We make joints for walking robots and sell them through dealers to laboratories and small robot builders.
We need a range of three motor-driven robot joints, each with its drive electronics in one round housing, and a display stand for each.

Figures run large / middle / small.

1. Continuous torque 90 / 30 / 20 N m at 120 / 100 / 170 rpm. Peak 450 / 95 / 60 N m for five seconds, turning or standing. Payload 30 / 10 / 6 kg on a 0.3 m arm.
2. At most 140 / 90 / 80 mm across and 105 / 90 / 80 mm long, over everything.
3. Existing links must fit. Housing: 16 M4 on 117 mm, 8 M3 on 75.5, 8 M3 on 59, with locating pins on the same circles. Output: 6 M4 on 45 mm with a 35 mm hexagon boss; 6 M3 on 25.4 with a 19 mm hexagon; 12 M2.5 on 17.4 with a 13 mm round spigot. Bosses are 3.5 mm long.
4. The output alone carries the next link.
5. Wire bundles of 7 and 4.5 mm pass through the centre of the large and middle joints.
6. 48 V DC and CAN. The output angle is known at switch-on, without movement.
7. With power cut, the joint holds its continuous torque. Released, it can be pushed back from outside.
8. Free play at the output at most 12 arcmin.
9. Indoors, dry, 10 to 35 °C, bolted to an aluminium link that cools like a 300 x 300 x 10 mm plate.
10. A dealer can change the supply lead without opening motor or gears.
11. One stand pattern suits all sizes, shows the housing from every side and keeps the joint from rolling off when tipped 10 degrees sideways. Three side by side fit a 420 mm shelf. The whole set weighs at most 11 kg.
12. 400 of each size a year.

We have a general machine shop with grinding and gear cutting, and regular suppliers for castings, mouldings, sheet metal, heat treatment, surface finishing, circuit boards, motors and bearings.

## Design

**Torque inside a short housing**

I write figures as large / middle / small. The payloads need 88 / 29 / 18 N m, so the torque ratings govern. A motor that fits beside the gears gives a few newton metres, so I need a reduction of a little over 20.

One planetary stage can't do it. At 24:1 the ring is 23 times the sun, each planet is 11 times the sun, and three planets overlap: their centres stand 20.8 sun radii apart and they need 22. A strain-wave gear has less play, but at a common ratio of 50 the small motor must run at 8,500 rpm, and its inertia feels 4.9 times larger at the foot than at 22.5. That works against being pushed back. Two planetary stages win: 4.8 x 5 = 24, 4.5 x 5.33 = 24 and 4.5 x 5 = 22.5.

The motors are frameless kits of 4.2 / 1.4 / 1 N m, and 20.5 / 4.4 / 3 at peak. With 92% gear efficiency that makes 93 / 31 / 21 N m continuous and 453 / 97 / 62 at peak. At peak the large one has under 1% in hand.

Length decides the layout. With the same motor and brake behind the gears, the large coils could only start where the first stage ends, 15 mm further back, and the joints would be 115 / 91 / 81 mm long. All three exceed the limit. So the rotor is a hollow cup and the first stage sits inside it from the front. The brake enters the large cup from the rear, and lies close behind the cup on the other two. The lengths become 100 / 78 / 69.3 mm.

**Teeth, planets and the output bearing**

At 450 N m the large second sun carries 90 N m, or 90 / (3 x 0.01125 m) = 2,670 N per planet. On teeth of module 1.25 and 14 mm width that is 152 N/mm²; the small one's second stage has 154. With a form factor of 0.31 the root sees about 500 MPa if the planets share equally. Suns and planets are therefore case-hardened 16MnCr5, hobbed and ground. The rings are quenched and tempered 42CrMo4, broached with no heat treatment afterwards, so they keep their shape. A broach must pass right through, so the first ring is open at both ends and a separate steel end shield is shrunk on to close it and carry the front motor bearing.

Each large second planet pushes its pin with 450 / (3 x 0.02813 m) = 5,330 N. Held at one end, the pin's 8 mm root would bend at about 800 MPa and the planet would tilt. So a plate, screwed and dowelled to the carrier's posts, holds the other end. The pin holes are reamed through both with the plate in place, and the two stay a pair. Planets run on drawn-cup needle bearings. Their pins are sorted in steps of 0.003 mm, and each is chosen for its pressed-in bearing, to leave 0.005 to 0.01 mm.

The output carries its link alone. Two ball bearings 90 x 115 x 13 would take 26 mm, and the large joint would reach 118 mm. One crossed roller bearing takes 8 mm and resists tilting by itself. A clamp ring holds its inner ring, and a shim chosen at assembly lets the front cover clamp the outer one.

**Keeping the stator tight and cool**

The barrel is grooved aluminium 6061. Before grooving, the large one is about 0.42 kg; steel would make it 1.2 kg and conduct heat worse. But aluminium grows away from the laminations: on 110 mm and 60 K, by about 0.08 mm. I don't trust a shrink fit there. The stator is keyed, and bonded with filled epoxy cured at 100 °C, so the barrel presses on it at every lower temperature. The front cover, which takes the link's threads, is 7075. At 400 a year, with a bearing seat or a close pilot on every housing part, I turn them from bar and tube.

**Knowing the angle, holding the load**

An encoder at the output's front would need wires past two gear stages. Instead a centre tube, fixed to the output, brings its angle to the rear, where one board reads a ring on the tube and another on the motor shaft. Both are absolute. The tube's bore of 8 / 5 mm also carries the user's wires; the small joint has a solid rod.

The brake sits on the motor shaft, where it can be small. Springs close it, and it gives 6 / 2 / 1.4 N m, or 144 / 48 / 31.5 N m at the output.

**Leads**

The large joint has three M3 terminals and two bus sockets in a window in the rear cover, with clamp bars beside it. A milled hood of glass-filled nylon, held by two M2 screws, covers the window. It leaves 11.9 mm above the bus sockets for their plugs, and the leads pass to the bars through a mouth on each side. On the other two the rear cover lifts off to reach a plug, while the motor cover stays on its own four screws. The middle lead is held by a saddle; the small one leaves through a slot with a grommet behind it. The motor's phases, brake and thermistor share one moulded plug, which mates as the board goes down. The power transistors shed their heat through a pad into the rear cover.

**Assembly and service**

Both carriers are built aside with their planets. The output goes into the second ring from the front; the first carrier and first ring follow from the rear. The rotor is built complete, with the brake between its bearings, and slides in. Then come barrel and stator, front cover, motor cover, centre tube, encoder rings, board and rear cover, and on the large joint the hood. To reopen the motor, the bonded encoder holder is warmed and drawn off.

**The stand**

A clear acrylic block with a shallow V takes all three diameters. Its flanks rise 16 in 54 mm, or 16.5 degrees, and each block weighs about 0.6 kg.

**Check against the brief**

1. Torque and payload: not shown, even if the arm's own weight counts as payload. The motors reach the figures at an assumed gear efficiency of 92%. At 88% every torque would fall short, and at 91% the large joint's peak, which has under 1% in hand. So the efficiency has to be measured, and the cooling in item 9 settled. Speed: open until the windings' voltage at 2,880 / 2,400 / 3,825 rpm is worked out against the 48 V. Five seconds: missed at standstill, where one phase can carry the crest current all the time. The controller cuts back there after an estimated 1.8 s on the large joint, and after 2.5 s on the other two, when that phase has taken as much heat as in five seconds of turning. When turning, the large joint's hottest transistor reaches an estimated 172 °C against a limit of 175, to be tested. Each power transistor there must become two in parallel, for which board room has to be found. The motor plugs are ordered to carry the crest current of √2 x 140 / 24 / 26 = 198 / 34 / 37 A for five seconds; rated for the peak current alone, they would take the crest for only half as long. Before a joint may stand for five seconds, the heat of the windings and of the large joint's phase leads has to be worked out. Peak torque at full speed isn't offered: even at 80% efficiency the joints would draw 147 / 26 / 28 A through terminals and plugs for 70 / 25 / 25 A. The controller caps the supply at those 70 / 25 / 25 A, which leaves at most 57 / 96 / 153 rpm at peak torque. Whether that will do is to be asked of the buyer.
2. Size: met, at 125 / 80.6 / 70 mm across and 100 / 78 / 69.3 mm long, over hood and saddle.
3. Links: the patterns fit. Six class 12.9 M4 screws hold about 130 N m by friction, and the hexagon takes the other 320 at a mean pressure of about 420 MPa on its flats. On the middle output, six M3 screws hold about 40 and leave the hexagon 55, at about 300 MPa. So both links' bosses must be hardened steel; to be tested. The buyer has yet to say whether the existing ones are, and whether their locating pins suit the holes of 4 / 2.5 / 2.5 mm on the same circles. On the small output, twelve M2.5 screws of class 12.9 alone would hold 12 x 2,400 N x 0.15 x 0.0087 m = 38 N m, and at the peak of 60 the link could slip within its screw holes. So a diamond-coated friction shim, 0.1 mm thick, comes in the box with each small joint and goes under the link. At a friction of 0.4 the screws then hold 12 x 2,400 N x 0.4 x 0.0087 m = 100 N m; to be tested on the link's own metal.
4. Link carried by the output alone: laid out so, but the bearing's safety under tilting loads has to be worked out; tilting stiffness to be tested.
5. Wires: met, with bores of 8 and 5 mm.
6. Supply, bus and angle at switch-on: not shown, though sockets and encoder rings are in place. The board is drawn bare, so its circuit is still to be designed in detail and tested.
7. Holding: met, at about 1.6 times continuous torque. Pushing back: to be tested.
8. Free play: not yet proven, to be measured. The teeth alone give 8 / 7 / 8 arcmin, and 0.03 mm of needle clearance would bring the total to about 13 / 15 / 18. The graded pins leave at most 0.01 mm, which adds only 1.6 / 2.6 / 3.3 and makes about 9.5 / 9.5 / 11.3. On the small joint that leaves 0.7 arcmin, or 0.003 mm at the planets, which is almost nothing for the teeth's own tolerance. The splines are 0.01 mm loose at their flanks, and if their press fits slip, the small joint reaches 12.9. So its splines must fit closer, and the teeth's tolerances be added up for all three.
9. Cooling: missed on the large joint if it draws its rated 30 A. Of 1,440 W about 310 become heat, and such a plate sheds about 2 W/K in still air, so it would run about 155 K above the room. The losses of all three must be worked out, and the large one's cut; then to be tested. In free air I expect about half the continuous torque. A dropped screw could short the 48 V terminals in the large joint's window, so the insulating hood covers them. Its mouths for the leads aren't sealed, so the joint suits dry rooms only.
10. Lead change: met, as the motor cover stays on in all three.
11. Stand: met, clear on every side, at 16.5 degrees and 366 mm for the row. Mass: I budget 8.3 kg and a count of the pieces gives about 9.5, mostly through the large joint's steel; inside 11, to be weighed.
12. Volume: met in the choice of processes. The thin brakes, the motor plugs and the friction shims have to be made to order, so their supply is still to be settled.

Two more weak spots: the first-stage needle bearings of the middle and small joints have an estimated static safety of only 1.6 at peak, and the small second planet's rim is just one tooth depth thick. Before release, the bearings' safety has to be confirmed with their maker and the rim's fatigue stress calculated.

**A leg that gives way**

The paired transistors in item 1 and the small joint's friction shim in item 3 aren't in the model that follows yet. They hold up the release of those two joints for safety. The heat of the windings at standstill holds up all three: until it is worked out, a leg that stands at peak torque gives way after 1.8 to 2.5 s.

design.py (build123d, millimetres) builds the pieces and their assembly, and ends with product, the parts list, where each made piece names the folder of its shop programs. Part 1 of 3:

FILE: design.py
"""Three integrated planetary joint actuators (125, 80 and 70 mm), each lying in an acrylic V-block.

Every actuator is drawn about its own axis: z = 0 is the rim of the front cover and +z runs to the rear.
The three sizes share one layout, so each make_ function takes the size that it is to build.
"""
import math
from collections import namedtuple
from dataclasses import dataclass

from build123d import *


# Metric screws: pitch, clearance hole, cap head diameter, key, diameter and rim of the ISO 7046 countersunk head
Thread = namedtuple("Thread", "pitch clear head key sunk rim")
THREADS = {
    2: Thread(0.4, 2.2, 3.8, 1.5, 3.8, 0.3),
    2.5: Thread(0.45, 2.7, 4.5, 2, 4.7, 0.4),
    3: Thread(0.5, 3.2, 5.5, 2.5, 5.5, 0.4),
    4: Thread(0.7, 4.3, 7, 3, 8.4, 0.5),
    5: Thread(0.8, 5.3, 8.5, 4, 9.3, 0.55),
}
Fastener = namedtuple("Fastener", "d length")
Pin = namedtuple("Pin", "d end_d socket")
Bearing = namedtuple("Bearing", "bore outside width code")
Seal = namedtuple("Seal", "bore outside width")

EDGE = 0.3  # edge break and lead-in
SEAM = 0.15  # edge break where two housing parts meet
MOUTH = 0.2  # chamfer at the mouth of a hole or groove
SUNK = 0.15  # a countersunk head lies this far under its face
DRILL_POINT = 140
PILOT_PLAY = 0.03  # on the radius, off the spigot
REGISTER = 0.008  # the same, on the three spigots that line up the motor's two bearings (g5 in H6, ground or fine-turned)
PRESS = 0.01  # on the radius of a spline, and off the bore of the output's magnet holder
LIGHT_PRESS = 0.006  # on the radius of a planet pin's ends, and off a bearing's seat (M6)
JOURNAL = 0.003  # on the radius under the rear motor bearing (k5); the front journal is h5, and the first sun, pressed in under it, swells it to the same fit
SLIDING = 0.006  # on the radius, where a bearing's ring floats (H6, g6); no bearing is pressed on both rings
SHRINK, MOST_SHRINK = 0.001, 0.02  # of the radius, and in mm, where the warm end shield goes over its ring gear
SHIELD_WALL, SHIELD_BORE = 1.5, "JS6"  # the end shield's web, and the tolerance of its shrunk bore
BOND = 0.025  # glue line
STATOR_BOND = 0.05  # filled epoxy round the stator
BEARING_BOND = 0.01  # retaining compound under a bearing or the motor's magnet holder
NIP = 0.2  # stays open between clamp ring and carrier, more than the 0.12 that a bearing may be narrow
SHIM = 0.2  # chosen at assembly from 0.1 to 0.3, so that the front cover clamps the output bearing
WAVE = 0.5  # fitted height of the washer that preloads the motor bearings
GAP = 0.5  # between parts that turn past each other
LIP = 0.7  # shoulder behind a bearing or seal
WASHER = 0.5  # planet thrust washer
END_PLAY = 0.2  # of a planet between its washers
PIN_PLAY = 0.15  # of a planet pin's shoulders, more than the 0.12 that pin, posts and plate may stray
SLOW_THINNING, FAST_THINNING = 0.02, 0.03  # modules off every tooth of a stage, for 7 to 8 arcmin at the output
NEEDLE_PLAY = 0.005  # on the radius, at most; each pin is graded to its pressed-in cup
SPLINE_PLAY = 0.01
PRESSURE_ANGLE = 20
PLANETS = 3  # in each stage
MAGNET = 0.8  # thickness of the encoder rings
TRACK_EDGE = 1.5  # from the middle of a track to the edge of its ring
HOLDER = 0.6  # steel flange under an encoder ring
HOLDER_HUB = 4  # length of the output ring's holder on the tube
SEAL_TRACK = 0.03  # off the tube's radius behind that holder, which so passes without marking it
SENSOR_ROOM = 1.4  # from the encoder rings to the board, 0.4 to the sensors
SPIGOT = 1.5  # length of the pilots between housing parts
LONG_SPIGOT, SPIGOT_RELIEF = 4, 0.8  # of the second ring gear in the barrel and of the first in the end shield
RING_PIN = Fastener(2, 6)  # clocks the first ring gear
KEY_WIDTH, KEY_HEIGHT = 3, 0.8  # rib on the stator's laminations
LID_SCREW = Fastener(2, 6)  # holds the motor cover of the two smaller sizes while the rear cover is off
BOARD_SCREW = Fastener(2, 4)
STUD = 2.5  # threaded end of a board pillar
BOSS_PLAY = 0.05  # of the brake on its pilot

# V-block
BLOCK_WIDTH, BLOCK_DEPTH, BLOCK_HEIGHT, BLOCK_FRONT = 121.5, 78, 60, -1
VEE_WIDTH, VEE_DEPTH, BLOCK_GAP = 108, 16, 0.2


def spaced(count, first=0.0):
    """Angles evenly spread round a circle."""
    return [first + 360 * k / count for k in range(count)]


def polar(radius, angle):
    return radius * math.cos(math.radians(angle)), radius * math.sin(math.radians(angle))


@dataclass
class Stage:
    """One planetary stage: the ring stands still, the sun drives and the carrier follows. All."""

    module: float
    sun: int
    planet: int
    width: float
    thinning: float
    pin: Pin
    needles: Bearing  # a drawn cup, so that the planet needs only the thin case that its teeth bear
    washer_d: float
    cage_r: float
    post_r: float
    plate: float
    screw: Fastener
    dowel: Fastener

    def __post_init__(s):
        s.ring = s.sun + 2 * s.planet
        s.ratio = 1 + s.ring / s.sun
        s.backlash = round(s.thinning * s.module, 3)
        s.centres = s.module * (s.sun + s.planet) / 2
        s.sun_r, s.planet_r, s.ring_r = (s.module * teeth / 2 for teeth in (s.sun, s.planet, s.ring))
        s.sun_root = s.sun_r - 1.25 * s.module
        s.ring_tip = s.ring_r - 0.9 * s.module
        s.ring_root = s.ring_r + 1.25 * s.module
        s.spline_bore = round(s.sun_root + 0.1 * s.module, 2)
        s.pocket_r = round(s.planet_r + s.module + GAP, 1)
        s.posts = s.width + 2 * WASHER + END_PLAY
        s.post_angle = math.ceil(math.degrees((THREADS[s.screw.d].sunk / 2 + s.dowel.d / 2 + 1.2) / 2 / s.post_r))  # from a post's middle to its screw and its dowel

    def start_at(s, floor):
        """Lays the stage out from the face of its carrier."""
        s.floor = floor
        s.planet_z = floor + WASHER + END_PLAY / 2
        s.plate_z = floor + s.posts
        s.end = s.plate_z + s.plate
        s.first_tooth, s.last_tooth = floor + GAP, s.plate_z - GAP


class Actuator:
    """Works out the stations along the axis from the sizes of one actuator."""

    def __init__(u):
        u.r = u.diameter / 2
        u.ratio = u.first.ratio * u.second.ratio
        u.bearing_end = u.bearing_z + u.output_bearing.width
        u.seal_end = u.seal_z + u.output_seal.width
        u.cap_z = u.output_z + u.recess_depth
        u.second.start_at(u.carrier_end)
        u.first_z = u.second.end + GAP
        u.first.start_at(u.first_z + u.first_disc)
        u.step_z = u.bearing_z + u.clamp_spigot + NIP
        u.joint_z = u.second.plate_z + SPIGOT  # where the two ring gears meet
        u.flange_end = u.joint_z + u.ring_flange
        u.gear_wall_z = u.first.end + GAP
        u.shaft_z = u.gear_wall_z + LIP
        u.collar_z = u.shaft_z + u.motor_bearing.width
        u.web_z = u.collar_z + GAP
        u.web_end = u.web_z + u.web
        u.core_end = u.core_z + u.stack
        u.winding_end = u.core_end + u.end_turns
        u.brake_z = u.motor_wall_z - u.brake_length
        u.rear_bearing_z = u.motor_wall_end - LIP - WAVE - u.motor_bearing.width
        u.board_z = u.motor_wall_end + u.pillar
        u.track_z = u.board_z - SENSOR_ROOM
        u.magnet_z = u.track_z - MAGNET
        u.shaft_end = u.magnet_z - HOLDER - EDGE
        u.tube_end = u.tube_end or u.track_z
        u.tube_bearing_z = u.track_z - HOLDER_HUB - EDGE - u.tube_bearing.width
        u.sun_bearing_z = u.carrier_end - u.sun_bearing.width
        u.sleeve_end = u.sun_bearing_z - GAP
        u.tube_z = u.sleeve_end - u.tube_socket
        u.stator_r = u.stator[1] / 2
        u.seat_r = u.motor_bearing.bore / 2 + u.shoulder  # the shaft under the brake discs
        u.flats = u.motor_bearing.bore + 0.2
        u.boss_r = u.motor_bearing.outside / 2 + 2
        u.roof_z = u.rear_z - u.roof
        u.cover_top = u.cover_z + u.cover_flange
        u.pillar_angles = spaced(4, u.inlet + 45)


class Large(Actuator):
    name = "Large"
    rated, peak, rpm, amps = 90, 450, 120, 30
    centre_x, front_y, clock = 0, 0, 4.5
    # Housing
    diameter = 125
    ring_z, barrel_z, barrel_end, cover_z, rear_z = 9, 17, 73.5, 79.5, 86.5
    groove_z, groove_pitch, grooves, groove_width, groove_depth = 27.5, 2.75, 14, 0.8, 0.8
    pilot_r, rear_pilot_r = 55, 56
    # Front cover
    rim_r = 58.5
    mount_d, mount_angles = 4, spaced(16)
    front_screw, front_seat, counterbore = Fastener(3, 20), 3.5, 6
    front_angles = [group + side for group in spaced(4, 11.25) for side in (-22.5, 0, 22.5)]
    dowel, dowel_z, dowel_angles = Fastener(4, 16), 6, spaced(4, 56.25)  # 1.5 diameters stay free for the link's pins
    rib_r, rib_height, rib_slope = (46, 50), 1, 1.2
    output_gap = 0.7
    # Output
    output_d, output_z, output_angle = 54, -1.5, -33
    output_thread, output_depth, output_r, output_holes = 4, 9, 22.5, spaced(6, 30)
    hexagon, recess_depth = 35, 4
    cap_d, cap_thickness, cap_screw, cap_r, cap_angles = 24, 2.5, Fastener(2.5, 6), 8.8, spaced(6)
    tube_d, tube_bore, tube_end = 10, 8, 86.5
    sleeve_d, tube_socket = 13, 5.5
    output_seal, seal_z = Seal(54, 62, 4), 1
    output_bearing, bearing_z, carrier_end = Bearing(90, 106, 8, "RA9008"), 5.5, 15
    clamp_ring, clamp_spigot, clamp_screw, clamp_count = 2, 2, Fastener(4, 10), 12
    # Reducer
    second = Stage(1.25, 18, 27, 14, SLOW_THINNING, Pin(14, 8, 7), Bearing(14, 20, 12, "HN1412"), 22, 39, 31, 4, Fastener(5, 12), Fastener(5, 10))
    first = Stage(0.8, 20, 28, 8, FAST_THINNING, Pin(8, 6, 4.3), Bearing(8, 12, 8, "HN0808"), 14, 27, 21.5, 2.5, Fastener(3, 8), Fastener(3, 6))
    first_disc, sun_bore, spline_length = 4.5, 10.5, 7
    sun_bearing = Bearing(17, 23, 4, "6703")
    ring_flange, ring_tube_r, gear_wall, shield_skirt = 3, 34, 2.5, 1.5
    ring_screw, ring_screw_r, ring_screws = Fastener(2.5, 8), 51, 8
    # Motor: stator bore and outside, rotor bore and outside; its own rated and peak torque
    stator, rotor, core_z, stack, end_turns, yoke, slots, poles = (86, 110), (79, 85), 39.5, 27, 3.5, 4, 24, 22
    motor_torque, key_angle = (4.2, 20.5), 5.6
    cup_bore, web, shaft_bore, shoulder = 72.4, 2.4, 17, 1.2
    motor_bearing, tube_bearing = Bearing(25, 32, 4, "6705"), Bearing(10, 19, 5, "6800")
    brake_d, brake_length, brake_torque, brake_screw = 66, 13, 6, Fastener(3, 8)
    # Encoders: width of a pole, distance between the two tracks, pole pairs of the output's and of the motor's ring
    pole, track_pitch, output_pairs, motor_pairs = 1.28, 3.6, 32, 64
    # Motor cover
    motor_wall_z, motor_wall_end, spigot_length, spigot_wall = 72.5, 75.5, 6.5, 4
    index_pin, index_out, index_angle = Fastener(2, 6), 2.2, 5.6
    rear_screw, rear_screw_r, rear_angles, notch_depth = Fastener(2.5, 8), 59.75, spaced(16, 11.25), 3
    rear_mount_d = 3
    radial_screw, radial_z = Fastener(3, 10), 69.7
    rear_dowel, rear_dowel_r, rear_dowel_angles = Fastener(3, 4), 53, spaced(4, 22.5)
    # Rear cover
    cover_r, cover_bore_r, flange_r, cover_flange, roof = 43.5, 42, 50.5, 2, 2.2
    cover_screw, cover_screw_r = Fastener(3, 6), 47.3
    rear_seal, inlet = Seal(10, 17, 3), 90
    window_r, window_half_angle, window_corner = (18, 41.8), 31, 1
    flute_r, flute_pitch, flutes, flute_width, flute_depth, flute_gap = 13, 3, 10, 1.5, 0.7, 48
    bar_r, bar_screws, bar_angle, bar_size, bar_screw = 31, 12.5, 37, (18, 5, 3), Fastener(2, 6)
    hood_r, hood_wall_r, hood_foot_r, hood_wall, hood_foot, hood_height, hood_corner = 43, 16.5, 11, 1.5, 3, 12, 2  # high enough for the bus plugs
    hood_screw_r, hood_screw_angle, hood_mouth = 14, 15, (9, 10, 4.2)  # a mouth passes two leads to a clamp bar
    # Electrics
    board_r, board, pillar, pillar_r = 41.4, 1.6, 5, 37.5
    plug_r, plug_size, plug_reach, plug_foot, phase_pitch, phase_pin, lead_d = 36.5, (24, 5.5), 4.5, 4.5, 5, 3.5, 2.8
    terminal_r, terminal_angles, terminal_d, terminal_shank, terminal_height = 37.2, (70, 90, 110), 7, 4.2, 2
    bus_size, bus_x, bus_y, bus_pitch = (7.4, 9.2, 3), 4.2, 28.6, 2.2
    contact_size, contact_y, contact_pitch = (1.8, 2.6, 1), 21.8, 2.8
    side_contact_r, side_contact_inset = 22.4, 2.2
    bridge_r, thermal_pad, phase_amps = 27.25, (38, 7, 1.5), (24, 140)
    grams = {"stator": 470, "winding": 310, "rotor": 150, "brake": 240, "disc": 30}


class Middle(Actuator):
    name = "Middle"
    rated, peak, rpm, amps = 30, 95, 100, 9
    centre_x, front_y, clock = -BLOCK_WIDTH, 0, 2
    # Housing
    diameter = 80
    ring_z, barrel_z, barrel_end, cover_z, rear_z = 6, 12, 60, 62.5, 73.5
    groove_z, groove_pitch, grooves, groove_width, groove_depth = 27, 2.8, 9, 0.8, 0.8
    pilot_r = rear_pilot_r = 35
    # Front cover
    rim_r = 37.75
    mount_d, mount_angles = 3, spaced(8)
    front_screw, front_seat, front_angles = Fastener(2.5, 16), 3, spaced(8, 22.5)
    dowel, dowel_z, dowel_angles = Fastener(2.5, 12), 4, spaced(2, 146.25)
    steps = ((24.75, 2), (33, 1))  # radius and height of the two bosses
    # Output
    output_d, output_z, output_angle = 32, -2.5, 7
    output_thread, output_depth, output_r, output_holes = 3, 6, 12.7, spaced(6, 30)
    hexagon, recess_depth = 19, 4.5
    cap_d, cap_thickness, cap_screw, cap_r, cap_angles = 18.6, 3, Fastener(2, 4), 6.6, spaced(6, 30)
    tube_d, tube_bore, tube_end = 7, 5, 75.5
    sleeve_d, tube_socket = 9, 4.5
    output_seal, seal_z = Seal(32, 42, 4), -2
    output_bearing, bearing_z, carrier_end = Bearing(50, 66, 8, "RA5008"), 5, 14.2
    clamp_ring, clamp_spigot, clamp_screw, clamp_count = 1.8, 2.2, Fastener(3, 8), 9
    # Reducer
    second = Stage(0.7, 18, 30, 10, SLOW_THINNING, Pin(8, 5, 4.5), Bearing(8, 12, 8, "HN0808"), 14, 24.5, 20, 3, Fastener(3, 8), Fastener(3, 8))
    first = Stage(0.4, 28, 35, 7, FAST_THINNING, Pin(3, 2, 3.6), Bearing(3, 6.5, 6, "HK0306"), 8, 17.5, 14, 2, Fastener(2.5, 6), Fastener(2, 5))
    first_disc, sun_bore, spline_length = 3.8, 7.4, 6
    sun_bearing = Bearing(10, 19, 5, "6800")
    ring_flange, ring_tube_r, gear_wall, shield_skirt = 2, 21.6, 2, 0.9
    ring_screw, ring_screw_r, ring_screws = Fastener(2, 6), 32, 6
    # Motor
    stator, rotor, core_z, stack, end_turns, yoke, slots, poles = (54, 70), (49, 53), 32.5, 17, 2.5, 2, 24, 28
    motor_torque, key_angle = (1.4, 4.4), 11.25
    cup_bore, web, shaft_bore, shoulder = 46, 1.5, 11.5, 1
    motor_bearing, tube_bearing = Bearing(17, 23, 4, "6703"), Bearing(7, 13, 4, "MR137")
    brake_d, brake_length, brake_torque, brake_screw = 52, 10.5, 2, Fastener(2, 5)
    pole, track_pitch, output_pairs, motor_pairs = 2, 4, 16, 32
    # Motor cover
    motor_wall_z, motor_wall_end, spigot_length, spigot_wall = 61.1, 63.5, 2, 1.7
    index_pin, index_out, index_angle, lid_angles = Fastener(2, 8), 3.5, -22.5, spaced(4, 22.5)
    rear_screw, rear_screw_r, rear_angles = Fastener(2.5, 10), 37.75, spaced(8)
    # Rear cover
    cover_r, cover_bore_r, flange_r, cover_flange, roof = 35, 33.5, 40, 2, 2.2
    rear_seal, rear_boss_r, inlet = Seal(7, 15, 3), 9, -22.5
    pad_z, pad_width, pad_blend, cable_d = 69.2, 19, 2.5, 4
    saddle_x, saddle_size, saddle_screws, saddle_screw = 37.4, (4.4, 18, 1.5), 13, Fastener(2.5, 5)
    # Electrics
    board_r, board, pillar, pillar_r = 32.8, 1.2, 4, 29
    plug_r, plug_size, plug_reach, plug_foot, phase_pitch, phase_pin, lead_d = 28.6, (17, 4.5), 3, 2, 3.2, 1.5, 1.7
    inlet_r, inlet_pocket = 24, (14, 16, 1)
    bridge_r, thermal_pad, phase_amps = 21.45, (27, 4.4, 2), (7, 24)
    grams = {"stator": 125, "winding": 90, "rotor": 38, "brake": 120, "disc": 14}


class Small(Actuator):
    name = "Small"
    rated, peak, rpm, amps = 20, 60, 170, 10
    centre_x, front_y, clock = -2 * BLOCK_WIDTH, 14, 0
    # Housing
    diameter = 70
    ring_z, barrel_z, barrel_end, cover_z, rear_z = 8, 17, 55, 57.5, 68
    groove_z, groove_pitch, grooves, groove_width, groove_depth = 21, 4, 7, 1.2, 0.8
    pilot_r, rear_pilot_r = 27, 30
    # Front cover
    rim_r = 29.5
    mount_d, mount_angles = 3, spaced(8, 22.5)
    front_screw, front_seat, counterbore, front_angles = Fastener(2.5, 16), 6, 5, spaced(8)
    dowel, dowel_z, dowel_angles = Fastener(2.5, 18), 4, spaced(2, 101.25)
    rib_r, rib_height, rib_slope = (23.3, 25.7), 0.8, 0.7
    # Output
    output_d, output_z, output_angle = 22, -1.3, 22.5
    output_thread, output_depth, output_r, output_holes = 2.5, 5, 8.7, spaced(12)
    hexagon, recess_depth = None, 7
    cap_d, cap_thickness, cap_screw, cap_r, cap_angles = 13, 1.2, Fastener(2, 4), 4.3, spaced(4, 30)
    tube_d, tube_bore, tube_end = 3, 0, None  # a solid rod that ends under the board
    sleeve_d, tube_socket = 4.8, 3
    output_seal, seal_z = Seal(22, 29, 4), 0
    output_bearing, bearing_z, carrier_end = Bearing(40, 51, 5, "RAU4005"), 6.8, 13.8
    clamp_ring, clamp_spigot, clamp_screw, clamp_count = 1.7, 1, Fastener(2.5, 6), 9
    # Reducer
    second = Stage(0.6, 18, 27, 8, SLOW_THINNING, Pin(8, 5, 3.5), Bearing(8, 12, 8, "HN0808"), 14, 19, 15, 2.5, Fastener(2.5, 6), Fastener(2.5, 6))
    first = Stage(0.4, 20, 25, 7, FAST_THINNING, Pin(3, 2, 2.8), Bearing(3, 6.5, 6, "HK0306"), 8, 12.8, 9.8, 1.8, Fastener(2, 5), Fastener(2, 5))
    first_disc, sun_bore, spline_length = 3, 3.5, 5
    sun_bearing = Bearing(8, 14, 3.5, "MR148")
    ring_flange, ring_tube_r, gear_wall, shield_skirt = 2, 16, 2, 0.9
    ring_screw, ring_screw_r, ring_screws = Fastener(2, 5), 24.4, 6
    # Motor
    stator, rotor, core_z, stack, end_turns, yoke, slots, poles = (43, 60), (38, 42), 30, 15.5, 2.5, 2, 18, 22
    motor_torque, key_angle = (1, 3), 11.25
    cup_bore, web, shaft_bore, shoulder = 34.8, 1.5, 8.1, 1
    motor_bearing, tube_bearing = Bearing(12, 18, 4, "6701"), Bearing(3, 9, 4, "MR93")
    brake_d, brake_length, brake_torque, brake_screw = 42, 9.5, 1.4, Fastener(2, 5)
    pole, track_pitch, output_pairs, motor_pairs = 1.5, 3.6, 16, 32
    # Motor cover
    motor_wall_z, motor_wall_end, spigot_length, spigot_wall = 56.2, 58.5, 2, 1.7
    index_pin, index_out, index_angle, lid_angles = Fastener(2, 8), 3.5, 90, spaced(4, 45)
    rear_screw, rear_screw_r, rear_angles = Fastener(2.5, 10), 32.75, spaced(8, 22.5)
    # Rear cover
    cover_r, cover_bore_r, flange_r, cover_flange, roof = 30, 28.5, 35, 2.5, 1.5
    rear_seal, inlet = None, 0
    slot_z, slot_size = 61.7, (5.5, 3)
    grommet_size, grommet_bore, grommet_neck, grommet_flange = (6.5, 4), (5.3, 2.8), 0.8, 0.7
    grommet_x, grommet_flat, grommet_corner = 29, 6, 3  # the floor of its seat in the wall
    # Electrics
    board_r, board, pillar, pillar_r = 27.8, 1.2, 4, 24.3
    plug_r, plug_size, plug_reach, plug_foot, phase_pitch, phase_pin, lead_d = 23.7, (17, 4.5), 3, 2, 3.2, 1.5, 1.7
    inlet_r = 22.5
    bridge_r, thermal_pad, phase_amps = 16.55, (27, 4.4, 2), (8, 26)
    grams = {"stator": 105, "winding": 80, "rotor": 27, "brake": 75, "disc": 9}


LARGE, MIDDLE, SMALL = Large(), Middle(), Small()

HEX_CORNER = 2
NOTCH = 5  # width of the open seats for M2.5 heads
INLET_SIZE = (14, 5, 3.4)  # supply, bus and stop socket of the two smaller boards
INLET_BLADES, INLET_PINS = (-1.9, 1.9), (-5.6, -4.4, 4.4, 5.6)
BAY_CORNER, POCKET_CORNER = 1, 2  # of the room for the supply plug in board and roof
PLUG_PROUD, PLUG_PLAY = 0.8, 0.1  # the motor plug in the motor cover's slot
THERMISTOR = (2, 3, 1.2)


# ---------------------------------------------------------------- sketches and holes

def contour(points):
    """Works the corners into a half section. A point is (r, z) or (r, z, edge), where a positive edge is a
    chamfer and a negative one a radius. Gives (r, z, centre); a centre means that an arc leads to the point."""
    out = []
    for k, point in enumerate(points):
        here = Vector(*point[:2])
        if len(point) == 2:
            out.append((*point, None))
            continue
        back, on = ((Vector(*points[(k + step) % len(points)][:2]) - here).normalized() for step in (-1, 1))
        half = math.acos(back.dot(on)) / 2
        leg = point[2] if point[2] > 0 else -point[2] / math.tan(half)
        a, b, c = here + back * leg, here + on * leg, here + (back + on).normalized() * leg / math.cos(half)
        out += [(a.X, a.Y, None), (b.X, b.Y, (c.X, c.Y) if point[2] < 0 else None)]
    return out


def section(points):
    """The half section of a turned piece, ready to revolve about z."""
    path, edges = contour(points), []
    for (*a, _), (*b, centre) in zip(path, path[1:] + path[:1]):
        a, b = Vector(*a), Vector(*b)
        if centre:
            c = Vector(*centre)
            edges.append(Edge.make_three_point_arc(a, c + ((a + b) / 2 - c).normalized() * (a - c).length, b))
        elif (a - b).length > 1e-6:
            edges.append(Edge.make_line(a, b))
    return Plane.XZ * Face(Wire(edges))


def bush(inner, outer, z0, z1, edge=MOUTH):
    """The half section of a plain ring with broken edges."""
    if not inner:
        return [(0, z0), (outer, z0, edge), (outer, z1, edge), (0, z1)]
    return [(inner, z0, edge), (outer, z0, edge), (outer, z1, edge), (inner, z1, edge)]


def facing(z, way):
    """The place of a hole or screw that enters at z and runs to the rear (way 1) or to the front (way -1)."""
    return Location((0, 0, z), (180 if way > 0 else 0, 0, 0))


def circle_of(radius, angles, z, way):
    return [Rot(0, 0, angle) * Pos(radius, 0, 0) * facing(z, way) for angle in angles]


@dataclass
class Holes:
    """Equal holes, each running down the -z of its place. kind: drill, tap or ream."""

    places: list
    kind: str
    d: float
    depth: float
    through: bool = False
    mouth: float = 0  # diameter of the 90 degree countersink
    counterbore: tuple = None  # diameter, depth
    paired: bool = False  # reamed through two pieces at once, with more stock for the reamer

    @property
    def drill_d(h):
        return round(h.d - THREADS[h.d].pitch, 2) if h.kind == "tap" else round(h.d - (0.2 if h.paired else 0.1), 1) if h.kind == "ream" else h.d

    @property
    def drill_depth(h):
        return h.depth + (0 if h.through else {"drill": 0, "ream": 0.6, "tap": 2 * (h.d - h.drill_d)}[h.kind])


def tapped(places, d, depth, through=False):
    return Holes(places, "tap", d, depth, through, d + 2 * MOUTH)


def tapped_for(places, screw, grip):
    """Blind holes for a screw that has passed through grip; the thread runs two pitches past its tip."""
    return tapped(places, screw.d, round(screw.length - grip + 2 * THREADS[screw.d].pitch, 1))


def reamed(places, d, depth, through=False):
    return Holes(places, "ream", d, depth, through, d + 2 * MOUTH)


def pair_reamed(places, d, depth, through=False):
    return Holes(places, "ream", d, depth, through, d + 2 * MOUTH, paired=True)


def clearance(places, screw, depth, counterbore=None):
    return Holes(places, "drill", THREADS[screw.d].clear, depth, True, counterbore[0] + 2 * MOUTH if counterbore else 0, counterbore)


def sunk_mouth(screw):
    return round(THREADS[screw.d].sunk + 2 * (THREADS[screw.d].rim + SUNK), 2)


def countersunk(places, screw, depth):
    return Holes(places, "drill", THREADS[screw.d].clear, depth, True, sunk_mouth(screw))


def drill(*patterns):
    """Cuts hole patterns into the part that is being built."""
    for h in patterns:
        r, top = h.d / 2, (h.counterbore[0] if h.counterbore else h.d) / 2
        rim = max(h.mouth / 2, top)
        points = [(0, 0.2), (rim, 0.2), (rim, 0), (top, top - rim)]
        if h.counterbore:
            points += [(top, -h.counterbore[1]), (r, -h.counterbore[1])]
        if h.through:
            points += [(r, -h.depth - 0.2), (0, -h.depth - 0.2)]
        else:
            point = h.drill_d / 2 / math.tan(math.radians(DRILL_POINT / 2))
            points += [(r, -h.depth), (h.drill_d / 2, -h.depth), (h.drill_d / 2, -h.drill_depth), (0, -h.drill_depth - point)]
        with BuildPart() as cutter:
            revolve(section(points), Axis.Z)
        with Locations(*h.places):
            add(cutter.part, mode=Mode.SUBTRACT)


def flank(module, teeth, inner, outer, thinning, steps=2):
    """Points (radius, angle from the middle of the tooth) up one involute flank."""
    pitch_r, alpha = module * teeth / 2, math.radians(PRESSURE_ANGLE)
    base = pitch_r * math.cos(alpha)
    half = (math.pi * module / 2 - thinning) / (2 * pitch_r) + math.tan(alpha) - alpha
    low = max(base, inner)
    radii = [low + (outer - low) * (k / steps) ** 1.3 for k in range(steps + 1)]
    points = [(r, math.degrees(half - math.tan(math.acos(base / r)) + math.acos(base / r))) for r in radii]
    return [(inner, points[0][1])] * (inner < base) + points


def toothed(module, teeth, inner, outer, thinning, z):
    """The outline of a spur gear at height z, with a tooth on +x."""
    up, edges = flank(module, teeth, inner, outer, thinning), []
    for angle in spaced(teeth):
        rising, falling = ([(*polar(r, angle + side * half), z) for r, half in up] for side in (-1, 1))
        tip = (*polar(outer, angle), z)
        root = [(*polar(inner, angle + a), z) for a in (up[0][1], 180 / teeth, 360 / teeth - up[0][1])]
        edges += [Edge.make_three_point_arc(*arc) for arc in (rising[-3:], (rising[-1], tip, falling[-1]), falling[-3:], root)]
        edges += [Edge.make_line(*side[:2]) for side in (rising, falling) if len(side) > 3]
    return Face(Wire(edges))


def pinion_teeth(s, teeth, z):
    r = s.module * teeth / 2
    return toothed(s.module, teeth, r - 1.25 * s.module, r + 1.1 * s.module, s.backlash, z)


def ring_form(s):
    """The broach of a ring gear: module, teeth, inner and outer radius, thinning."""
    return s.module, s.ring, s.ring_tip - 0.05, s.ring_root, -s.backlash


def spline_form(s):
    """The broach of the hub that takes a sun's teeth, topped to their pitch circle."""
    return s.module, s.sun, s.spline_bore - 0.05, s.sun_r, s.backlash - SPLINE_PLAY


def double_d(radius, flats, z):
    with BuildSketch(Plane.XY.offset(z)) as sketch:
        Circle(radius)
        Rectangle(flats, 3 * radius, mode=Mode.INTERSECT)
    return sketch.sketch


def notches(radius, angles, z):
    """Seats for screw heads, open to the rim."""
    with BuildSketch(Plane.XY.offset(z)) as sketch:
        with Locations(*(Rot(0, 0, angle) * Pos(radius + NOTCH / 2, 0) for angle in angles)):
            SlotCenterToCenter(NOTCH, NOTCH)
    return sketch.sketch


def shrink(radius):
    return round(min(SHRINK * radius, MOST_SHRINK), 3)


def race_radii(b):
    """Where a bearing's inner ring ends and its outer ring begins."""
    depth = (b.outside - b.bore) / 2
    return round(b.bore / 2 + 0.34 * depth, 1), round(b.outside / 2 - 0.3 * depth, 1)


# ---------------------------------------------------------------- housing

def groove(r, z, u):
    front, back, floor_r = z - u.groove_width / 2, z + u.groove_width / 2, r - u.groove_depth
    return [(r, front, MOUTH), (floor_r, front), (floor_r, back), (r, back, MOUTH)]


def seam(u, z, side):
    """The corner of a housing part at a seam. On the small actuator the front seams lie in grooves."""
    if u is SMALL and side < 0:
        return [(u.r, z - u.groove_width, MOUTH), (u.r - u.groove_depth, z - u.groove_width), (u.r - u.groove_depth, z)]
    return [(u.r, z, SEAM)]


def seal_boss_r(u):
    return u.output_seal.outside / 2 + 3


def clamp_room_z(u):
    return u.bearing_z - u.clamp_ring - GAP


def front_cover_section(u):
    seal_r, shoulder_r = u.output_seal.outside / 2, race_radii(u.output_bearing)[1]
    roof = clamp_room_z(u)
    if u is MIDDLE:
        (boss_r, boss), (step_r, step) = u.steps
        face = [(seal_r, -boss, EDGE), (boss_r, -boss, EDGE), (boss_r, -step, -0.5), (step_r, -step, EDGE), (step_r, 0)]
    else:
        (r0, r1), high, slope = u.rib_r, u.rib_height, u.rib_slope
        mouth_r = u.output_d / 2 + u.output_gap if u is LARGE else seal_r
        face = [(mouth_r, 0, EDGE), (r0, 0, -1), (r0 + slope, -high, -0.5), (r1 - slope, -high, -0.5), (r1, 0)]
    rim = [(u.r, 0, 0.5), *(groove(u.r, u.ring_z / 2 - u.groove_width / 2, u) if u is SMALL else []), *seam(u, u.ring_z, -1)]
    back = [(u.pilot_r, u.ring_z, EDGE), (u.pilot_r, u.bearing_z - SHIM), (shoulder_r, u.bearing_z - SHIM, EDGE), (shoulder_r, roof)]
    if u is LARGE:  # the seal goes in from behind
        bore = [(seal_boss_r(u), roof), (seal_boss_r(u), u.seal_end), (seal_r, u.seal_end, EDGE), (seal_r, u.seal_z), (mouth_r, u.seal_z)]
    else:
        bore = [(seal_r - 1.5, roof), (seal_r - 1.5, u.seal_end), (seal_r, u.seal_end)]
    return face + rim + back + bore


def front_cover_holes(u):
    counterbore = None if u is MIDDLE else (u.counterbore, u.front_seat)
    return [
        clearance(circle_of(u.rim_r, u.front_angles, 0, 1), u.front_screw, u.ring_z, counterbore),
        tapped(circle_of(u.rim_r, u.mount_angles, 0, 1), u.mount_d, u.ring_z, True),
        pair_reamed(circle_of(u.rim_r, u.dowel_angles, 0, 1), u.dowel.d, u.ring_z, True),
    ]


def make_front_cover(u):
    """Carries the output seal, clamps the outer ring of the output bearing and takes the link's screws.
    Its dowel holes are reamed with the second ring gear's, and it stays with that ring."""
    with BuildPart() as cover:
        revolve(section(front_cover_section(u)), Axis.Z)
        drill(*front_cover_holes(u))
        if u is MIDDLE:
            extrude(notches(u.rim_r, u.front_angles, 0), u.front_seat, mode=Mode.SUBTRACT)
    return cover.part


def ring_relief(s):
    """The bore beside a ring's teeth, which lets the broach run out."""
    return round(s.ring_root + 0.3, 1)


def second_ring_section(u):
    s, front_r, register_r, waist_r = u.second, u.pilot_r - PILOT_PLAY, u.pilot_r - REGISTER, u.pilot_r - SPIGOT_RELIEF
    seat_r, relief_r, rear_r = u.output_bearing.outside / 2, race_radii(u.output_bearing)[1], ring_relief(s)
    nose, waist_z = u.bearing_z + NIP, u.barrel_z + LONG_SPIGOT
    return [
        (seat_r, nose, EDGE), (front_r, nose, MOUTH), (front_r, u.ring_z), (u.r, u.ring_z, SEAM), *seam(u, u.barrel_z, -1),
        (register_r, u.barrel_z), (register_r, waist_z, EDGE), (waist_r, waist_z), (waist_r, u.joint_z, MOUTH), (rear_r, u.joint_z, EDGE),
        (rear_r, s.last_tooth), (s.ring_tip, s.last_tooth), (s.ring_tip, s.first_tooth), (relief_r, s.first_tooth),
        (relief_r, u.bearing_end), (seat_r, u.bearing_end),
    ]


def ring_screw_places(u, z, way=-1):
    return circle_of(u.ring_screw_r, spaced(u.ring_screws), z, way)


def ring_pin_places(u, z, way=-1):
    return circle_of(u.ring_screw_r, spaced(2, 180 / u.ring_screws), z, way)


def second_ring_holes(u):
    band = u.barrel_z - u.ring_z
    return [
        clearance(circle_of(u.rim_r, u.front_angles, u.ring_z, 1), u.front_screw, band),
        pair_reamed(circle_of(u.rim_r, u.dowel_angles, u.ring_z, 1), u.dowel.d, band, True),
        tapped_for(ring_screw_places(u, u.joint_z), u.ring_screw, u.ring_flange - SUNK),
        reamed(ring_pin_places(u, u.joint_z), RING_PIN.d + 2 * BOND, RING_PIN.length - u.ring_flange),
    ]


def make_second_ring(u):
    """Ring gear of the output stage and seat of the output bearing; its flange is the band behind the front cover."""
    with BuildPart() as ring:
        revolve(section(second_ring_section(u)), Axis.Z)
        drill(*second_ring_holes(u))
        extrude(toothed(*ring_form(u.second), u.second.floor), u.second.posts, mode=Mode.SUBTRACT)
    return ring.part


def first_ring_section(u):
    s, spigot_r, room_r, rim_r = u.first, ring_relief(u.second) - REGISTER, u.second.cage_r + 0.6, u.pilot_r - 0.2
    nose, wall_end, relief_r = u.joint_z - SPIGOT, u.first_z + u.gear_wall, ring_relief(s)
    mouth = max(MOUTH, u.second.centres + u.second.washer_d / 2 + GAP - room_r)  # clears the second stage's thrust washers
    return [
        (room_r, nose, mouth), (spigot_r, nose, EDGE), (spigot_r, u.joint_z), (rim_r, u.joint_z, MOUTH), (rim_r, u.flange_end),
        (room_r + GAP + wall_end - u.flange_end, u.flange_end), (room_r + GAP, wall_end), (u.ring_tube_r, wall_end), (u.ring_tube_r, s.last_tooth, EDGE),
        (s.ring_tip, s.last_tooth), (s.ring_tip, s.first_tooth), (relief_r, s.first_tooth), (relief_r, u.first_z, MOUTH), (room_r, u.first_z),
    ]


def first_ring_holes(u):
    return [
        countersunk(ring_screw_places(u, u.flange_end), u.ring_screw, u.ring_flange),
        Holes(ring_pin_places(u, u.flange_end), "ream", RING_PIN.d, u.ring_flange, True),
    ]


def make_first_ring(u):
    """Ring gear of the fast stage, open at both ends for the broach. It reaches into the rotor."""
    with BuildPart() as ring:
        revolve(section(first_ring_section(u)), Axis.Z)
        drill(*first_ring_holes(u))
        extrude(toothed(*ring_form(u.first), u.first.floor), u.first.posts, mode=Mode.SUBTRACT)
    return ring.part


def end_shield_section(u):
    bore_r, skirt_r, relief_r = u.ring_tube_r - shrink(u.ring_tube_r), u.ring_tube_r + u.shield_skirt, ring_relief(u.first)
    seat_r, lip_r = u.motor_bearing.outside / 2 + SLIDING, race_radii(u.motor_bearing)[1]
    stop, wall_end = u.first.last_tooth, u.gear_wall_z + SHIELD_WALL
    return [
        (bore_r, stop - LONG_SPIGOT, EDGE), (skirt_r, stop - LONG_SPIGOT), (skirt_r, wall_end, EDGE), (u.boss_r, wall_end, -0.5), (u.boss_r, u.collar_z, EDGE),
        (seat_r, u.collar_z, EDGE), (seat_r, u.shaft_z), (lip_r, u.shaft_z), (lip_r, u.gear_wall_z), (relief_r, u.gear_wall_z), (relief_r, stop), (bore_r, stop),
    ]


def make_end_shield(u):
    """Shrunk over the first ring gear, and of steel like it, so that it stays tight when hot; it shuts the reducer and carries the front motor bearing."""
    with BuildPart() as shield:
        revolve(section(end_shield_section(u)), Axis.Z)
    return shield.part


def barrel_section(u):
    rib_z, rib_r, mouth_z = u.flange_end + MOUTH, u.stator_r - 1.2, u.core_end + MOUTH
    grooves = [point for k in range(u.grooves) for point in groove(u.r, u.groove_z + k * u.groove_pitch, u)]
    mouth = [(u.rear_pilot_r, mouth_z), (u.stator_r, mouth_z, EDGE)] if u.rear_pilot_r > u.stator_r else []
    return [
        (u.pilot_r, u.barrel_z, EDGE), (u.r, u.barrel_z, SEAM), *grooves, (u.r, u.barrel_end, SEAM),
        (u.rear_pilot_r, u.barrel_end, EDGE), *mouth, (u.stator_r, u.core_z), (rib_r, u.core_z), (rib_r, rib_z), (u.pilot_r, rib_z),
    ]


def keyway_r(u):
    return u.stator_r + KEY_HEIGHT + 0.1


def rear_screw_seat(u):
    return u.cover_z - u.notch_depth if u is LARGE else u.cover_top


def index_place(u, z, way):
    """The pin that clocks the motor cover, and on the two smaller sizes the rear cover too."""
    return circle_of(u.rear_screw_r, [u.index_angle], z, way)


def lid_screw_places(u, z):
    return circle_of(u.rear_screw_r - GAP, u.lid_angles, z, -1)


def radial_places(u, radius):
    return [Rot(0, 0, angle) * Location((radius, 0, u.radial_z), (0, 90, 0)) for angle in u.mount_angles]


def barrel_holes(u):
    return [
        tapped_for(circle_of(u.rim_r, u.front_angles, u.barrel_z, 1), u.front_screw, u.barrel_z - u.front_seat),
        reamed(circle_of(u.rim_r, u.dowel_angles, u.barrel_z, 1), u.dowel.d + 2 * BOND, u.dowel_z + u.dowel.length - u.barrel_z),
        tapped_for(circle_of(u.rear_screw_r, u.rear_angles, u.barrel_end, -1), u.rear_screw, rear_screw_seat(u) - u.barrel_end),
        reamed(index_place(u, u.barrel_end, -1), u.index_pin.d, u.index_pin.length - u.index_out),
        countersunk(radial_places(u, u.r), u.radial_screw, u.r - u.rear_pilot_r) if u is LARGE else
        tapped_for(lid_screw_places(u, u.barrel_end), LID_SCREW, u.cover_z - u.barrel_end - SUNK),
    ]


def make_barrel(u):
    """The grooved housing, which cools the stator that is bonded and keyed in it."""
    with BuildPart() as barrel:
        revolve(section(barrel_section(u)), Axis.Z)
        drill(*barrel_holes(u))
        with BuildSketch(Plane.XY.offset(u.barrel_z).rotated((0, 0, u.key_angle))):
            Rectangle(keyway_r(u), KEY_WIDTH, align=(Align.MIN, Align.CENTER))
        extrude(amount=u.barrel_end - u.barrel_z, mode=Mode.SUBTRACT)
    return barrel.part


def motor_cover_section(u):
    seat_r, lip_r, pilot = u.motor_bearing.outside / 2 + SLIDING, race_radii(u.motor_bearing)[1], u.rear_pilot_r - REGISTER
    nose, inner_r, boss_r = u.barrel_end - u.spigot_length, u.rear_pilot_r - u.spigot_wall, u.boss_r - BOSS_PLAY
    if u is LARGE:
        back = [(u.r, u.cover_z, EDGE), (u.cover_bore_r + 2, u.cover_z, EDGE), (u.cover_bore_r + 2, u.motor_wall_end)]
    else:
        back = [(u.r, u.cover_z, SEAM), (u.cover_bore_r - PILOT_PLAY, u.cover_z), (u.cover_bore_r - PILOT_PLAY, u.motor_wall_end, EDGE)]
    return [
        (seat_r, u.rear_bearing_z, EDGE), (boss_r, u.rear_bearing_z), (boss_r, u.motor_wall_z), (inner_r, u.motor_wall_z),
        (inner_r, nose, EDGE), (pilot, nose, EDGE), (pilot, u.barrel_end), (u.r, u.barrel_end, SEAM), *back,
        (lip_r, u.motor_wall_end), (lip_r, u.motor_wall_end - LIP), (seat_r, u.motor_wall_end - LIP),
    ]


def brake_screw_places(u, z):
    """In the brake's rim, outside its coil."""
    return circle_of(u.brake_d / 2 - 0.6 * u.brake_screw.d - 1, spaced(3, u.inlet), z, -1)


def pillar_places(u, z):
    return circle_of(u.pillar_r, u.pillar_angles, z, -1)


def plug_place(u, z):
    """The motor plug lies across from the supply; its length runs along its x."""
    return Rot(0, 0, u.inlet - 90) * Pos(0, -u.plug_r, z)


def motor_cover_holes(u):
    wall, band = u.motor_wall_end - u.motor_wall_z, u.cover_z - u.barrel_end
    holes = [
        countersunk(brake_screw_places(u, u.motor_wall_end), u.brake_screw, wall),
        tapped(pillar_places(u, u.motor_wall_end), BOARD_SCREW.d, wall, True),
        clearance(circle_of(u.rear_screw_r, u.rear_angles, u.cover_z, -1), u.rear_screw, band),
        reamed(index_place(u, u.barrel_end, 1), u.index_pin.d, min(u.index_out + EDGE, band), u.index_out > band),
    ]
    if u is LARGE:
        holes += [
            tapped(circle_of(u.rim_r, u.mount_angles, u.cover_z, -1), u.rear_mount_d, band, True),
            reamed(circle_of(u.rear_dowel_r, u.rear_dowel_angles, u.cover_z, -1), *u.rear_dowel),
            tapped(circle_of(u.cover_screw_r, u.mount_angles, u.cover_z, -1), u.cover_screw.d, u.cover_z - u.motor_wall_z, True),
            tapped(radial_places(u, u.rear_pilot_r), u.radial_screw.d, u.spigot_wall, True),
        ]
    else:
        holes.append(countersunk(lid_screw_places(u, u.cover_z), LID_SCREW, band))
    return holes

def make_motor_cover(u):
    """Closes the motor and carries the rear bearing, the brake and the board. On the large size it is the rear flange."""
    with BuildPart() as cover:
        revolve(section(motor_cover_section(u)), Axis.Z)
        drill(*motor_cover_holes(u))
        with BuildSketch(Plane(plug_place(u, u.motor_wall_z))):
            SlotOverall(*u.plug_size)
        extrude(amount=u.motor_wall_end - u.motor_wall_z, mode=Mode.SUBTRACT)
        if u is LARGE:
            extrude(notches(u.rear_screw_r, u.rear_angles, rear_screw_seat(u)), u.notch_depth, mode=Mode.SUBTRACT)
    return cover.part


def tube_seal_boss_r(u):
    return u.rear_seal.outside / 2 + 1.5


def rear_cover_section(u):
    if u is LARGE:
        seal_r, seal_z, pilot = u.rear_seal.outside / 2, u.rear_z - u.rear_seal.width, u.cover_bore_r + 2 - PILOT_PLAY
        return [
            (seal_r - 1, seal_z - LIP), (tube_seal_boss_r(u), seal_z - LIP), (tube_seal_boss_r(u), u.roof_z), (u.cover_bore_r, u.roof_z),
            (u.cover_bore_r, u.cover_z - SPIGOT, EDGE), (pilot, u.cover_z - SPIGOT, EDGE), (pilot, u.cover_z),
            (u.flange_r, u.cover_z, SEAM), (u.flange_r, u.cover_top, EDGE), (u.cover_r, u.cover_top, -0.5), (u.cover_r, u.rear_z, 0.5),
            (seal_r, u.rear_z, EDGE), (seal_r, seal_z), (seal_r - 1, seal_z),
        ]
    inside = [(u.cover_bore_r, u.roof_z), (u.cover_bore_r, u.cover_z, EDGE), (u.r, u.cover_z, SEAM)]
    if u is SMALL:
        return [(0, u.roof_z), *inside, (u.r, u.cover_top, EDGE), (u.cover_r, u.cover_top, -0.4), (u.cover_r, u.rear_z, -0.6), (0, u.rear_z)]
    seal_r, seal_z = u.rear_seal.outside / 2, u.tube_end - u.rear_seal.width
    return [
        (seal_r - 1, u.roof_z), *inside, (u.r, u.pad_z), (u.cover_r, u.pad_z), (u.cover_r, u.rear_z, EDGE), (u.rear_boss_r, u.rear_z, -0.5),
        (u.rear_boss_r, u.tube_end, EDGE), (seal_r, u.tube_end, EDGE), (seal_r, seal_z), (seal_r - 1, seal_z),
    ]


def bar_places(u, z):
    return [Rot(0, 0, u.inlet + side * u.bar_angle) * Pos(u.bar_r, 0, z) for side in (-1, 1)]


def bar_screw_places(u, z):
    return [place * Pos(side * u.bar_screws / 2, 0, 0) for place in bar_places(u, z) for side in (-1, 1)]


def saddle_place(u, z):
    return Rot(0, 0, u.inlet) * Pos(u.saddle_x, 0, z)


def saddle_screw_places(u, z):
    return [saddle_place(u, z) * Pos(0, side * u.saddle_screws / 2, 0) for side in (-1, 1)]


def cover_screw_places(u):
    return circle_of(u.cover_screw_r, u.mount_angles, u.cover_top, -1) if u is LARGE else circle_of(u.rear_screw_r, u.rear_angles, u.cover_top, -1)


def rear_cover_holes(u):
    holes = [clearance(cover_screw_places(u), u.cover_screw if u is LARGE else u.rear_screw, u.cover_flange)]
    if u is LARGE:
        holes.append(tapped(bar_screw_places(u, u.rear_z), u.bar_screw.d, u.roof, True))
        holes.append(tapped(hood_screw_places(u, u.rear_z), u.bar_screw.d, u.roof, True))
    else:
        holes.append(Holes(index_place(u, u.cover_z, 1), "drill", u.index_pin.d + 0.1, u.barrel_end + u.index_out + MOUTH - u.cover_z, mouth=u.index_pin.d + 2 * EDGE))
    if u is MIDDLE:
        holes.append(tapped_for(saddle_screw_places(u, u.pad_z), u.saddle_screw, u.saddle_size[2]))
        holes.append(Holes([Rot(0, 0, u.inlet) * Location((u.r, 0, u.pad_z), (0, 90, 0))], "drill", u.cable_d, u.r - u.cover_bore_r, True))
    return holes


def window(u):
    """The sector through which the large actuator's terminals are reached."""
    inner, outer = u.window_r
    with BuildSketch(Plane.XY.offset(u.roof_z)) as sketch:
        Circle(outer)
        Circle(inner, mode=Mode.SUBTRACT)
        Polygon((0, 0), *(polar(2 * outer, u.inlet + side * u.window_half_angle) for side in (-1, 1)), align=None, mode=Mode.INTERSECT)
        fillet(sketch.vertices(), u.window_corner)
    return sketch.sketch


def pad_clearing(u):
    """What is cut from the middle cover's rim to leave the cable pad standing."""
    with BuildSketch(Plane.XY.offset(u.cover_top).rotated((0, 0, u.inlet))) as sketch:
        Circle(u.r + 2 * u.pad_blend)
        Circle(u.cover_r + BOND, mode=Mode.SUBTRACT)
        Rectangle(u.diameter, u.pad_width, align=(Align.MIN, Align.CENTER), mode=Mode.SUBTRACT)
        fillet([v for v in sketch.vertices() if abs(abs(v.Y) - u.pad_width / 2) < 0.01 and v.X < u.cover_r], u.pad_blend)
    return sketch.sketch


def slot_plane(u=SMALL):
    """Across the small cover's cable slot, at the inside of the wall and looking out."""
    return Plane.YZ.offset(u.cover_bore_r - MOUTH).shift_origin((u.cover_bore_r - MOUTH, 0, u.slot_z))


def grommet_seat(u=SMALL):
    """A groove in the inside of the small cover's wall, behind the cable slot; its flanks squeeze the grommet and its floor stops it."""
    with BuildSketch(Plane.XY.offset(u.slot_z - u.grommet_size[1] / 2)) as sketch:
        with Locations((u.grommet_x - u.grommet_corner, 0)):
            SlotCenterToCenter(u.grommet_flat, 2 * u.grommet_corner, rotation=90)
    return sketch.sketch


def make_rear_cover(u):
    """Covers the board and lets the supply in. On the two smaller sizes it is lifted to plug the lead in."""
    with BuildPart() as cover:
        revolve(section(rear_cover_section(u)), Axis.Z)
        if u is LARGE:
            extrude(window(u), u.roof, mode=Mode.SUBTRACT)
            with BuildSketch(Plane.XY.offset(u.rear_z)):
                for k in range(u.flutes):
                    r = u.flute_r + k * u.flute_pitch
                    SlotArc(Edge.make_three_point_arc(*(polar(r, u.inlet + a) for a in (u.flute_gap, 180, -u.flute_gap))), u.flute_width)
            extrude(amount=-u.flute_depth, mode=Mode.SUBTRACT)
        if u is MIDDLE:
            extrude(pad_clearing(u), u.pad_z - u.cover_top, mode=Mode.SUBTRACT)
            with BuildSketch(Plane.XY.offset(u.roof_z).rotated((0, 0, u.inlet))):
                with Locations((u.inlet_r, 0)):
                    RectangleRounded(*u.inlet_pocket[:2], POCKET_CORNER)
            extrude(amount=u.inlet_pocket[2], mode=Mode.SUBTRACT)
        if u is SMALL:
            with BuildSketch(slot_plane()):
                SlotOverall(*u.slot_size)
            extrude(amount=u.r - u.cover_bore_r, mode=Mode.SUBTRACT)
            extrude(grommet_seat(u), u.grommet_size[1], mode=Mode.SUBTRACT)
        drill(*rear_cover_holes(u))
    return cover.part


BAR_GROOVE_D, BAR_GROOVE_DEPTH, BAR_GROOVE_X = 4, 1.8, 2.2  # for two leads of 2.5 to 4 across
BAR_CORNER = 1
SADDLE_BLEND = 1
SADDLE_GRIP = 0.4  # by which the cable is squeezed


def clamp_bar_holes(u=LARGE):
    return [clearance([Pos(side * u.bar_screws / 2, 0, u.bar_size[2]) for side in (-1, 1)], u.bar_screw, u.bar_size[2])]


def make_clamp_bar(u=LARGE):
    """Strain relief beside the window."""
    length, width, height = u.bar_size
    with BuildPart() as bar:
        with BuildSketch():
            RectangleRounded(length, width, BAR_CORNER)
        extrude(amount=height)
        with BuildSketch(Plane.XZ):
            with Locations(*((side * BAR_GROOVE_X, BAR_GROOVE_DEPTH - BAR_GROOVE_D / 2) for side in (-1, 1))):
                Circle(BAR_GROOVE_D / 2)
        extrude(amount=width / 2, both=True, mode=Mode.SUBTRACT)
        drill(*clamp_bar_holes(u))
    return bar.part


def hood_screw_places(u, z):
    return circle_of(u.hood_screw_r, [u.inlet + side * u.hood_screw_angle for side in (-1, 1)], z, -1)


def hood_holes(u=LARGE):
    return [clearance(hood_screw_places(u, u.hood_foot), u.bar_screw, u.hood_foot)]


def hood_outline(u, inner, inset=0):
    """The field between the clamp bars, from an inner radius out to the rear cover's edge."""
    outer, beside = u.hood_r - inset, u.bar_size[1] / 2 + GAP + inset
    x, y = polar(beside / math.sin(math.radians(u.bar_angle)), u.inlet)
    far = [polar(2 * outer, u.inlet + side * u.bar_angle) for side in (-1, 1)]
    with BuildSketch(Plane.XY) as sketch:
        Circle(outer)
        Circle(inner + inset, mode=Mode.SUBTRACT)
        Polygon((x, y), *((x + a, y + b) for a, b in far), align=None, mode=Mode.INTERSECT)
        fillet(sketch.vertices(), u.hood_corner)
    return sketch.sketch


def make_hood(u=LARGE):
    """Keeps dropped screws off the terminals in the window; z = 0 is the rear cover's face."""
    with BuildPart() as hood:
        extrude(hood_outline(u, u.hood_foot_r), u.hood_foot)
        extrude(hood_outline(u, u.hood_wall_r), u.hood_height)
        extrude(hood_outline(u, u.hood_wall_r, u.hood_wall), u.hood_height - u.hood_wall, mode=Mode.SUBTRACT)
        with Locations(*bar_places(u, 0)):
            Box(*u.hood_mouth, align=(Align.CENTER, Align.CENTER, Align.MIN), mode=Mode.SUBTRACT)
        drill(*hood_holes(u))
    return hood.part


def saddle_holes(u=MIDDLE):
    return [clearance([Pos(0, side * u.saddle_screws / 2, u.saddle_size[2]) for side in (-1, 1)], u.saddle_screw, u.saddle_size[2])]


def saddle_outline(u=MIDDLE):
    width, length, height = u.saddle_size
    with BuildSketch(Plane.YZ.offset(-width / 2)) as sketch:
        Circle(u.cable_d / 2 + height)
        Rectangle(length, 2 * height)
        fillet([v for v in sketch.vertices() if abs(v.Y - height) < 0.01 and abs(v.X) < length / 4], SADDLE_BLEND)
        with Locations((0, -SADDLE_GRIP)):
            Circle(u.cable_d / 2, mode=Mode.SUBTRACT)
        split(bisect_by=Plane.XZ, keep=Keep.BOTTOM)
    return sketch.sketch


def make_saddle(u=MIDDLE):
    """Grips the supply lead, whose free end is threaded out through the lifted cover."""
    with BuildPart() as saddle:
        extrude(saddle_outline(u), u.saddle_size[0], dir=(1, 0, 0))
        drill(*saddle_holes(u))
    return saddle.part


# ---------------------------------------------------------------- reducer

def centre_room(u, s):
    """Radius that the posts of a carrier leave free round its sun."""
    return round(max(s.sun_r + s.module, u.sun_bearing.outside / 2 if s is u.second else 0) + GAP, 1)


def planet_pockets(s):
    with BuildSketch(Plane.XY.offset(s.floor)) as sketch:
        with PolarLocations(s.centres, PLANETS):
            Circle(s.pocket_r)
    return sketch.sketch


def pin_places(s, z):
    return circle_of(s.centres, spaced(PLANETS), z, -1)


def post_places(s, z):
    return circle_of(s.post_r, spaced(PLANETS, 180 / PLANETS - s.post_angle), z, -1)


def post_dowel_places(s, z):
    return circle_of(s.post_r, spaced(PLANETS, 180 / PLANETS + s.post_angle), z, -1)


def post_holes(s):
    return [
        tapped_for(post_places(s, s.plate_z), s.screw, s.plate - SUNK),
        pair_reamed(post_dowel_places(s, s.plate_z), s.dowel.d, s.dowel.length - s.plate + MOUTH),
    ]


def clamp_screw_r(u):
    return round(u.output_bearing.bore / 2 - 0.95 * u.clamp_screw.d, 1)


def clamp_bore_r(u):
    return round(clamp_screw_r(u) - sunk_mouth(u.clamp_screw) / 2 - 0.8, 1)


def clamp_screw_places(u, z):
    return circle_of(clamp_screw_r(u), spaced(u.clamp_count, 180 / u.clamp_count), z, 1)


def output_carrier_section(u):
    s, hub_r, seat_r = u.second, u.output_d / 2, u.output_bearing.bore / 2
    step_r, cap_end, room_r = clamp_bore_r(u) - EDGE, u.cap_z + u.cap_thickness, centre_room(u, u.second)
    pocket_r, relief_r, bore_r = u.sun_bearing.outside / 2 - LIGHT_PRESS, race_radii(u.sun_bearing)[1], u.sleeve_d / 2 + 0.1
    if u is LARGE:
        recess = [(u.cap_d / 2, u.cap_z, MOUTH), (u.hexagon / 2 - 0.1, u.cap_z), (u.hexagon / 2 - 0.1, u.output_z)]
    else:
        recess = [(u.cap_d / 2, u.output_z) if u.hexagon else (u.cap_d / 2, u.output_z, EDGE)]
    shoulder_r = race_radii(u.output_bearing)[0] + 0.3
    return [
        recess[-1], (hub_r, u.output_z, 0.4), (hub_r, u.bearing_z, -0.4),
        (step_r, u.bearing_z, EDGE), (step_r, u.step_z), (seat_r, u.step_z, EDGE), (seat_r, u.bearing_end),
        (shoulder_r, u.bearing_end), (shoulder_r, s.floor, MOUTH), (s.cage_r, s.floor), (s.cage_r, s.plate_z, MOUTH),
        (room_r, s.plate_z, MOUTH), (room_r, s.floor), (pocket_r, s.floor, MOUTH), (pocket_r, u.sun_bearing_z),
        (relief_r, u.sun_bearing_z), (relief_r, u.sun_bearing_z - EDGE), (bore_r, u.sun_bearing_z - EDGE),
        (bore_r, cap_end, MOUTH), (u.cap_d / 2, cap_end), *recess[:-1],
    ]
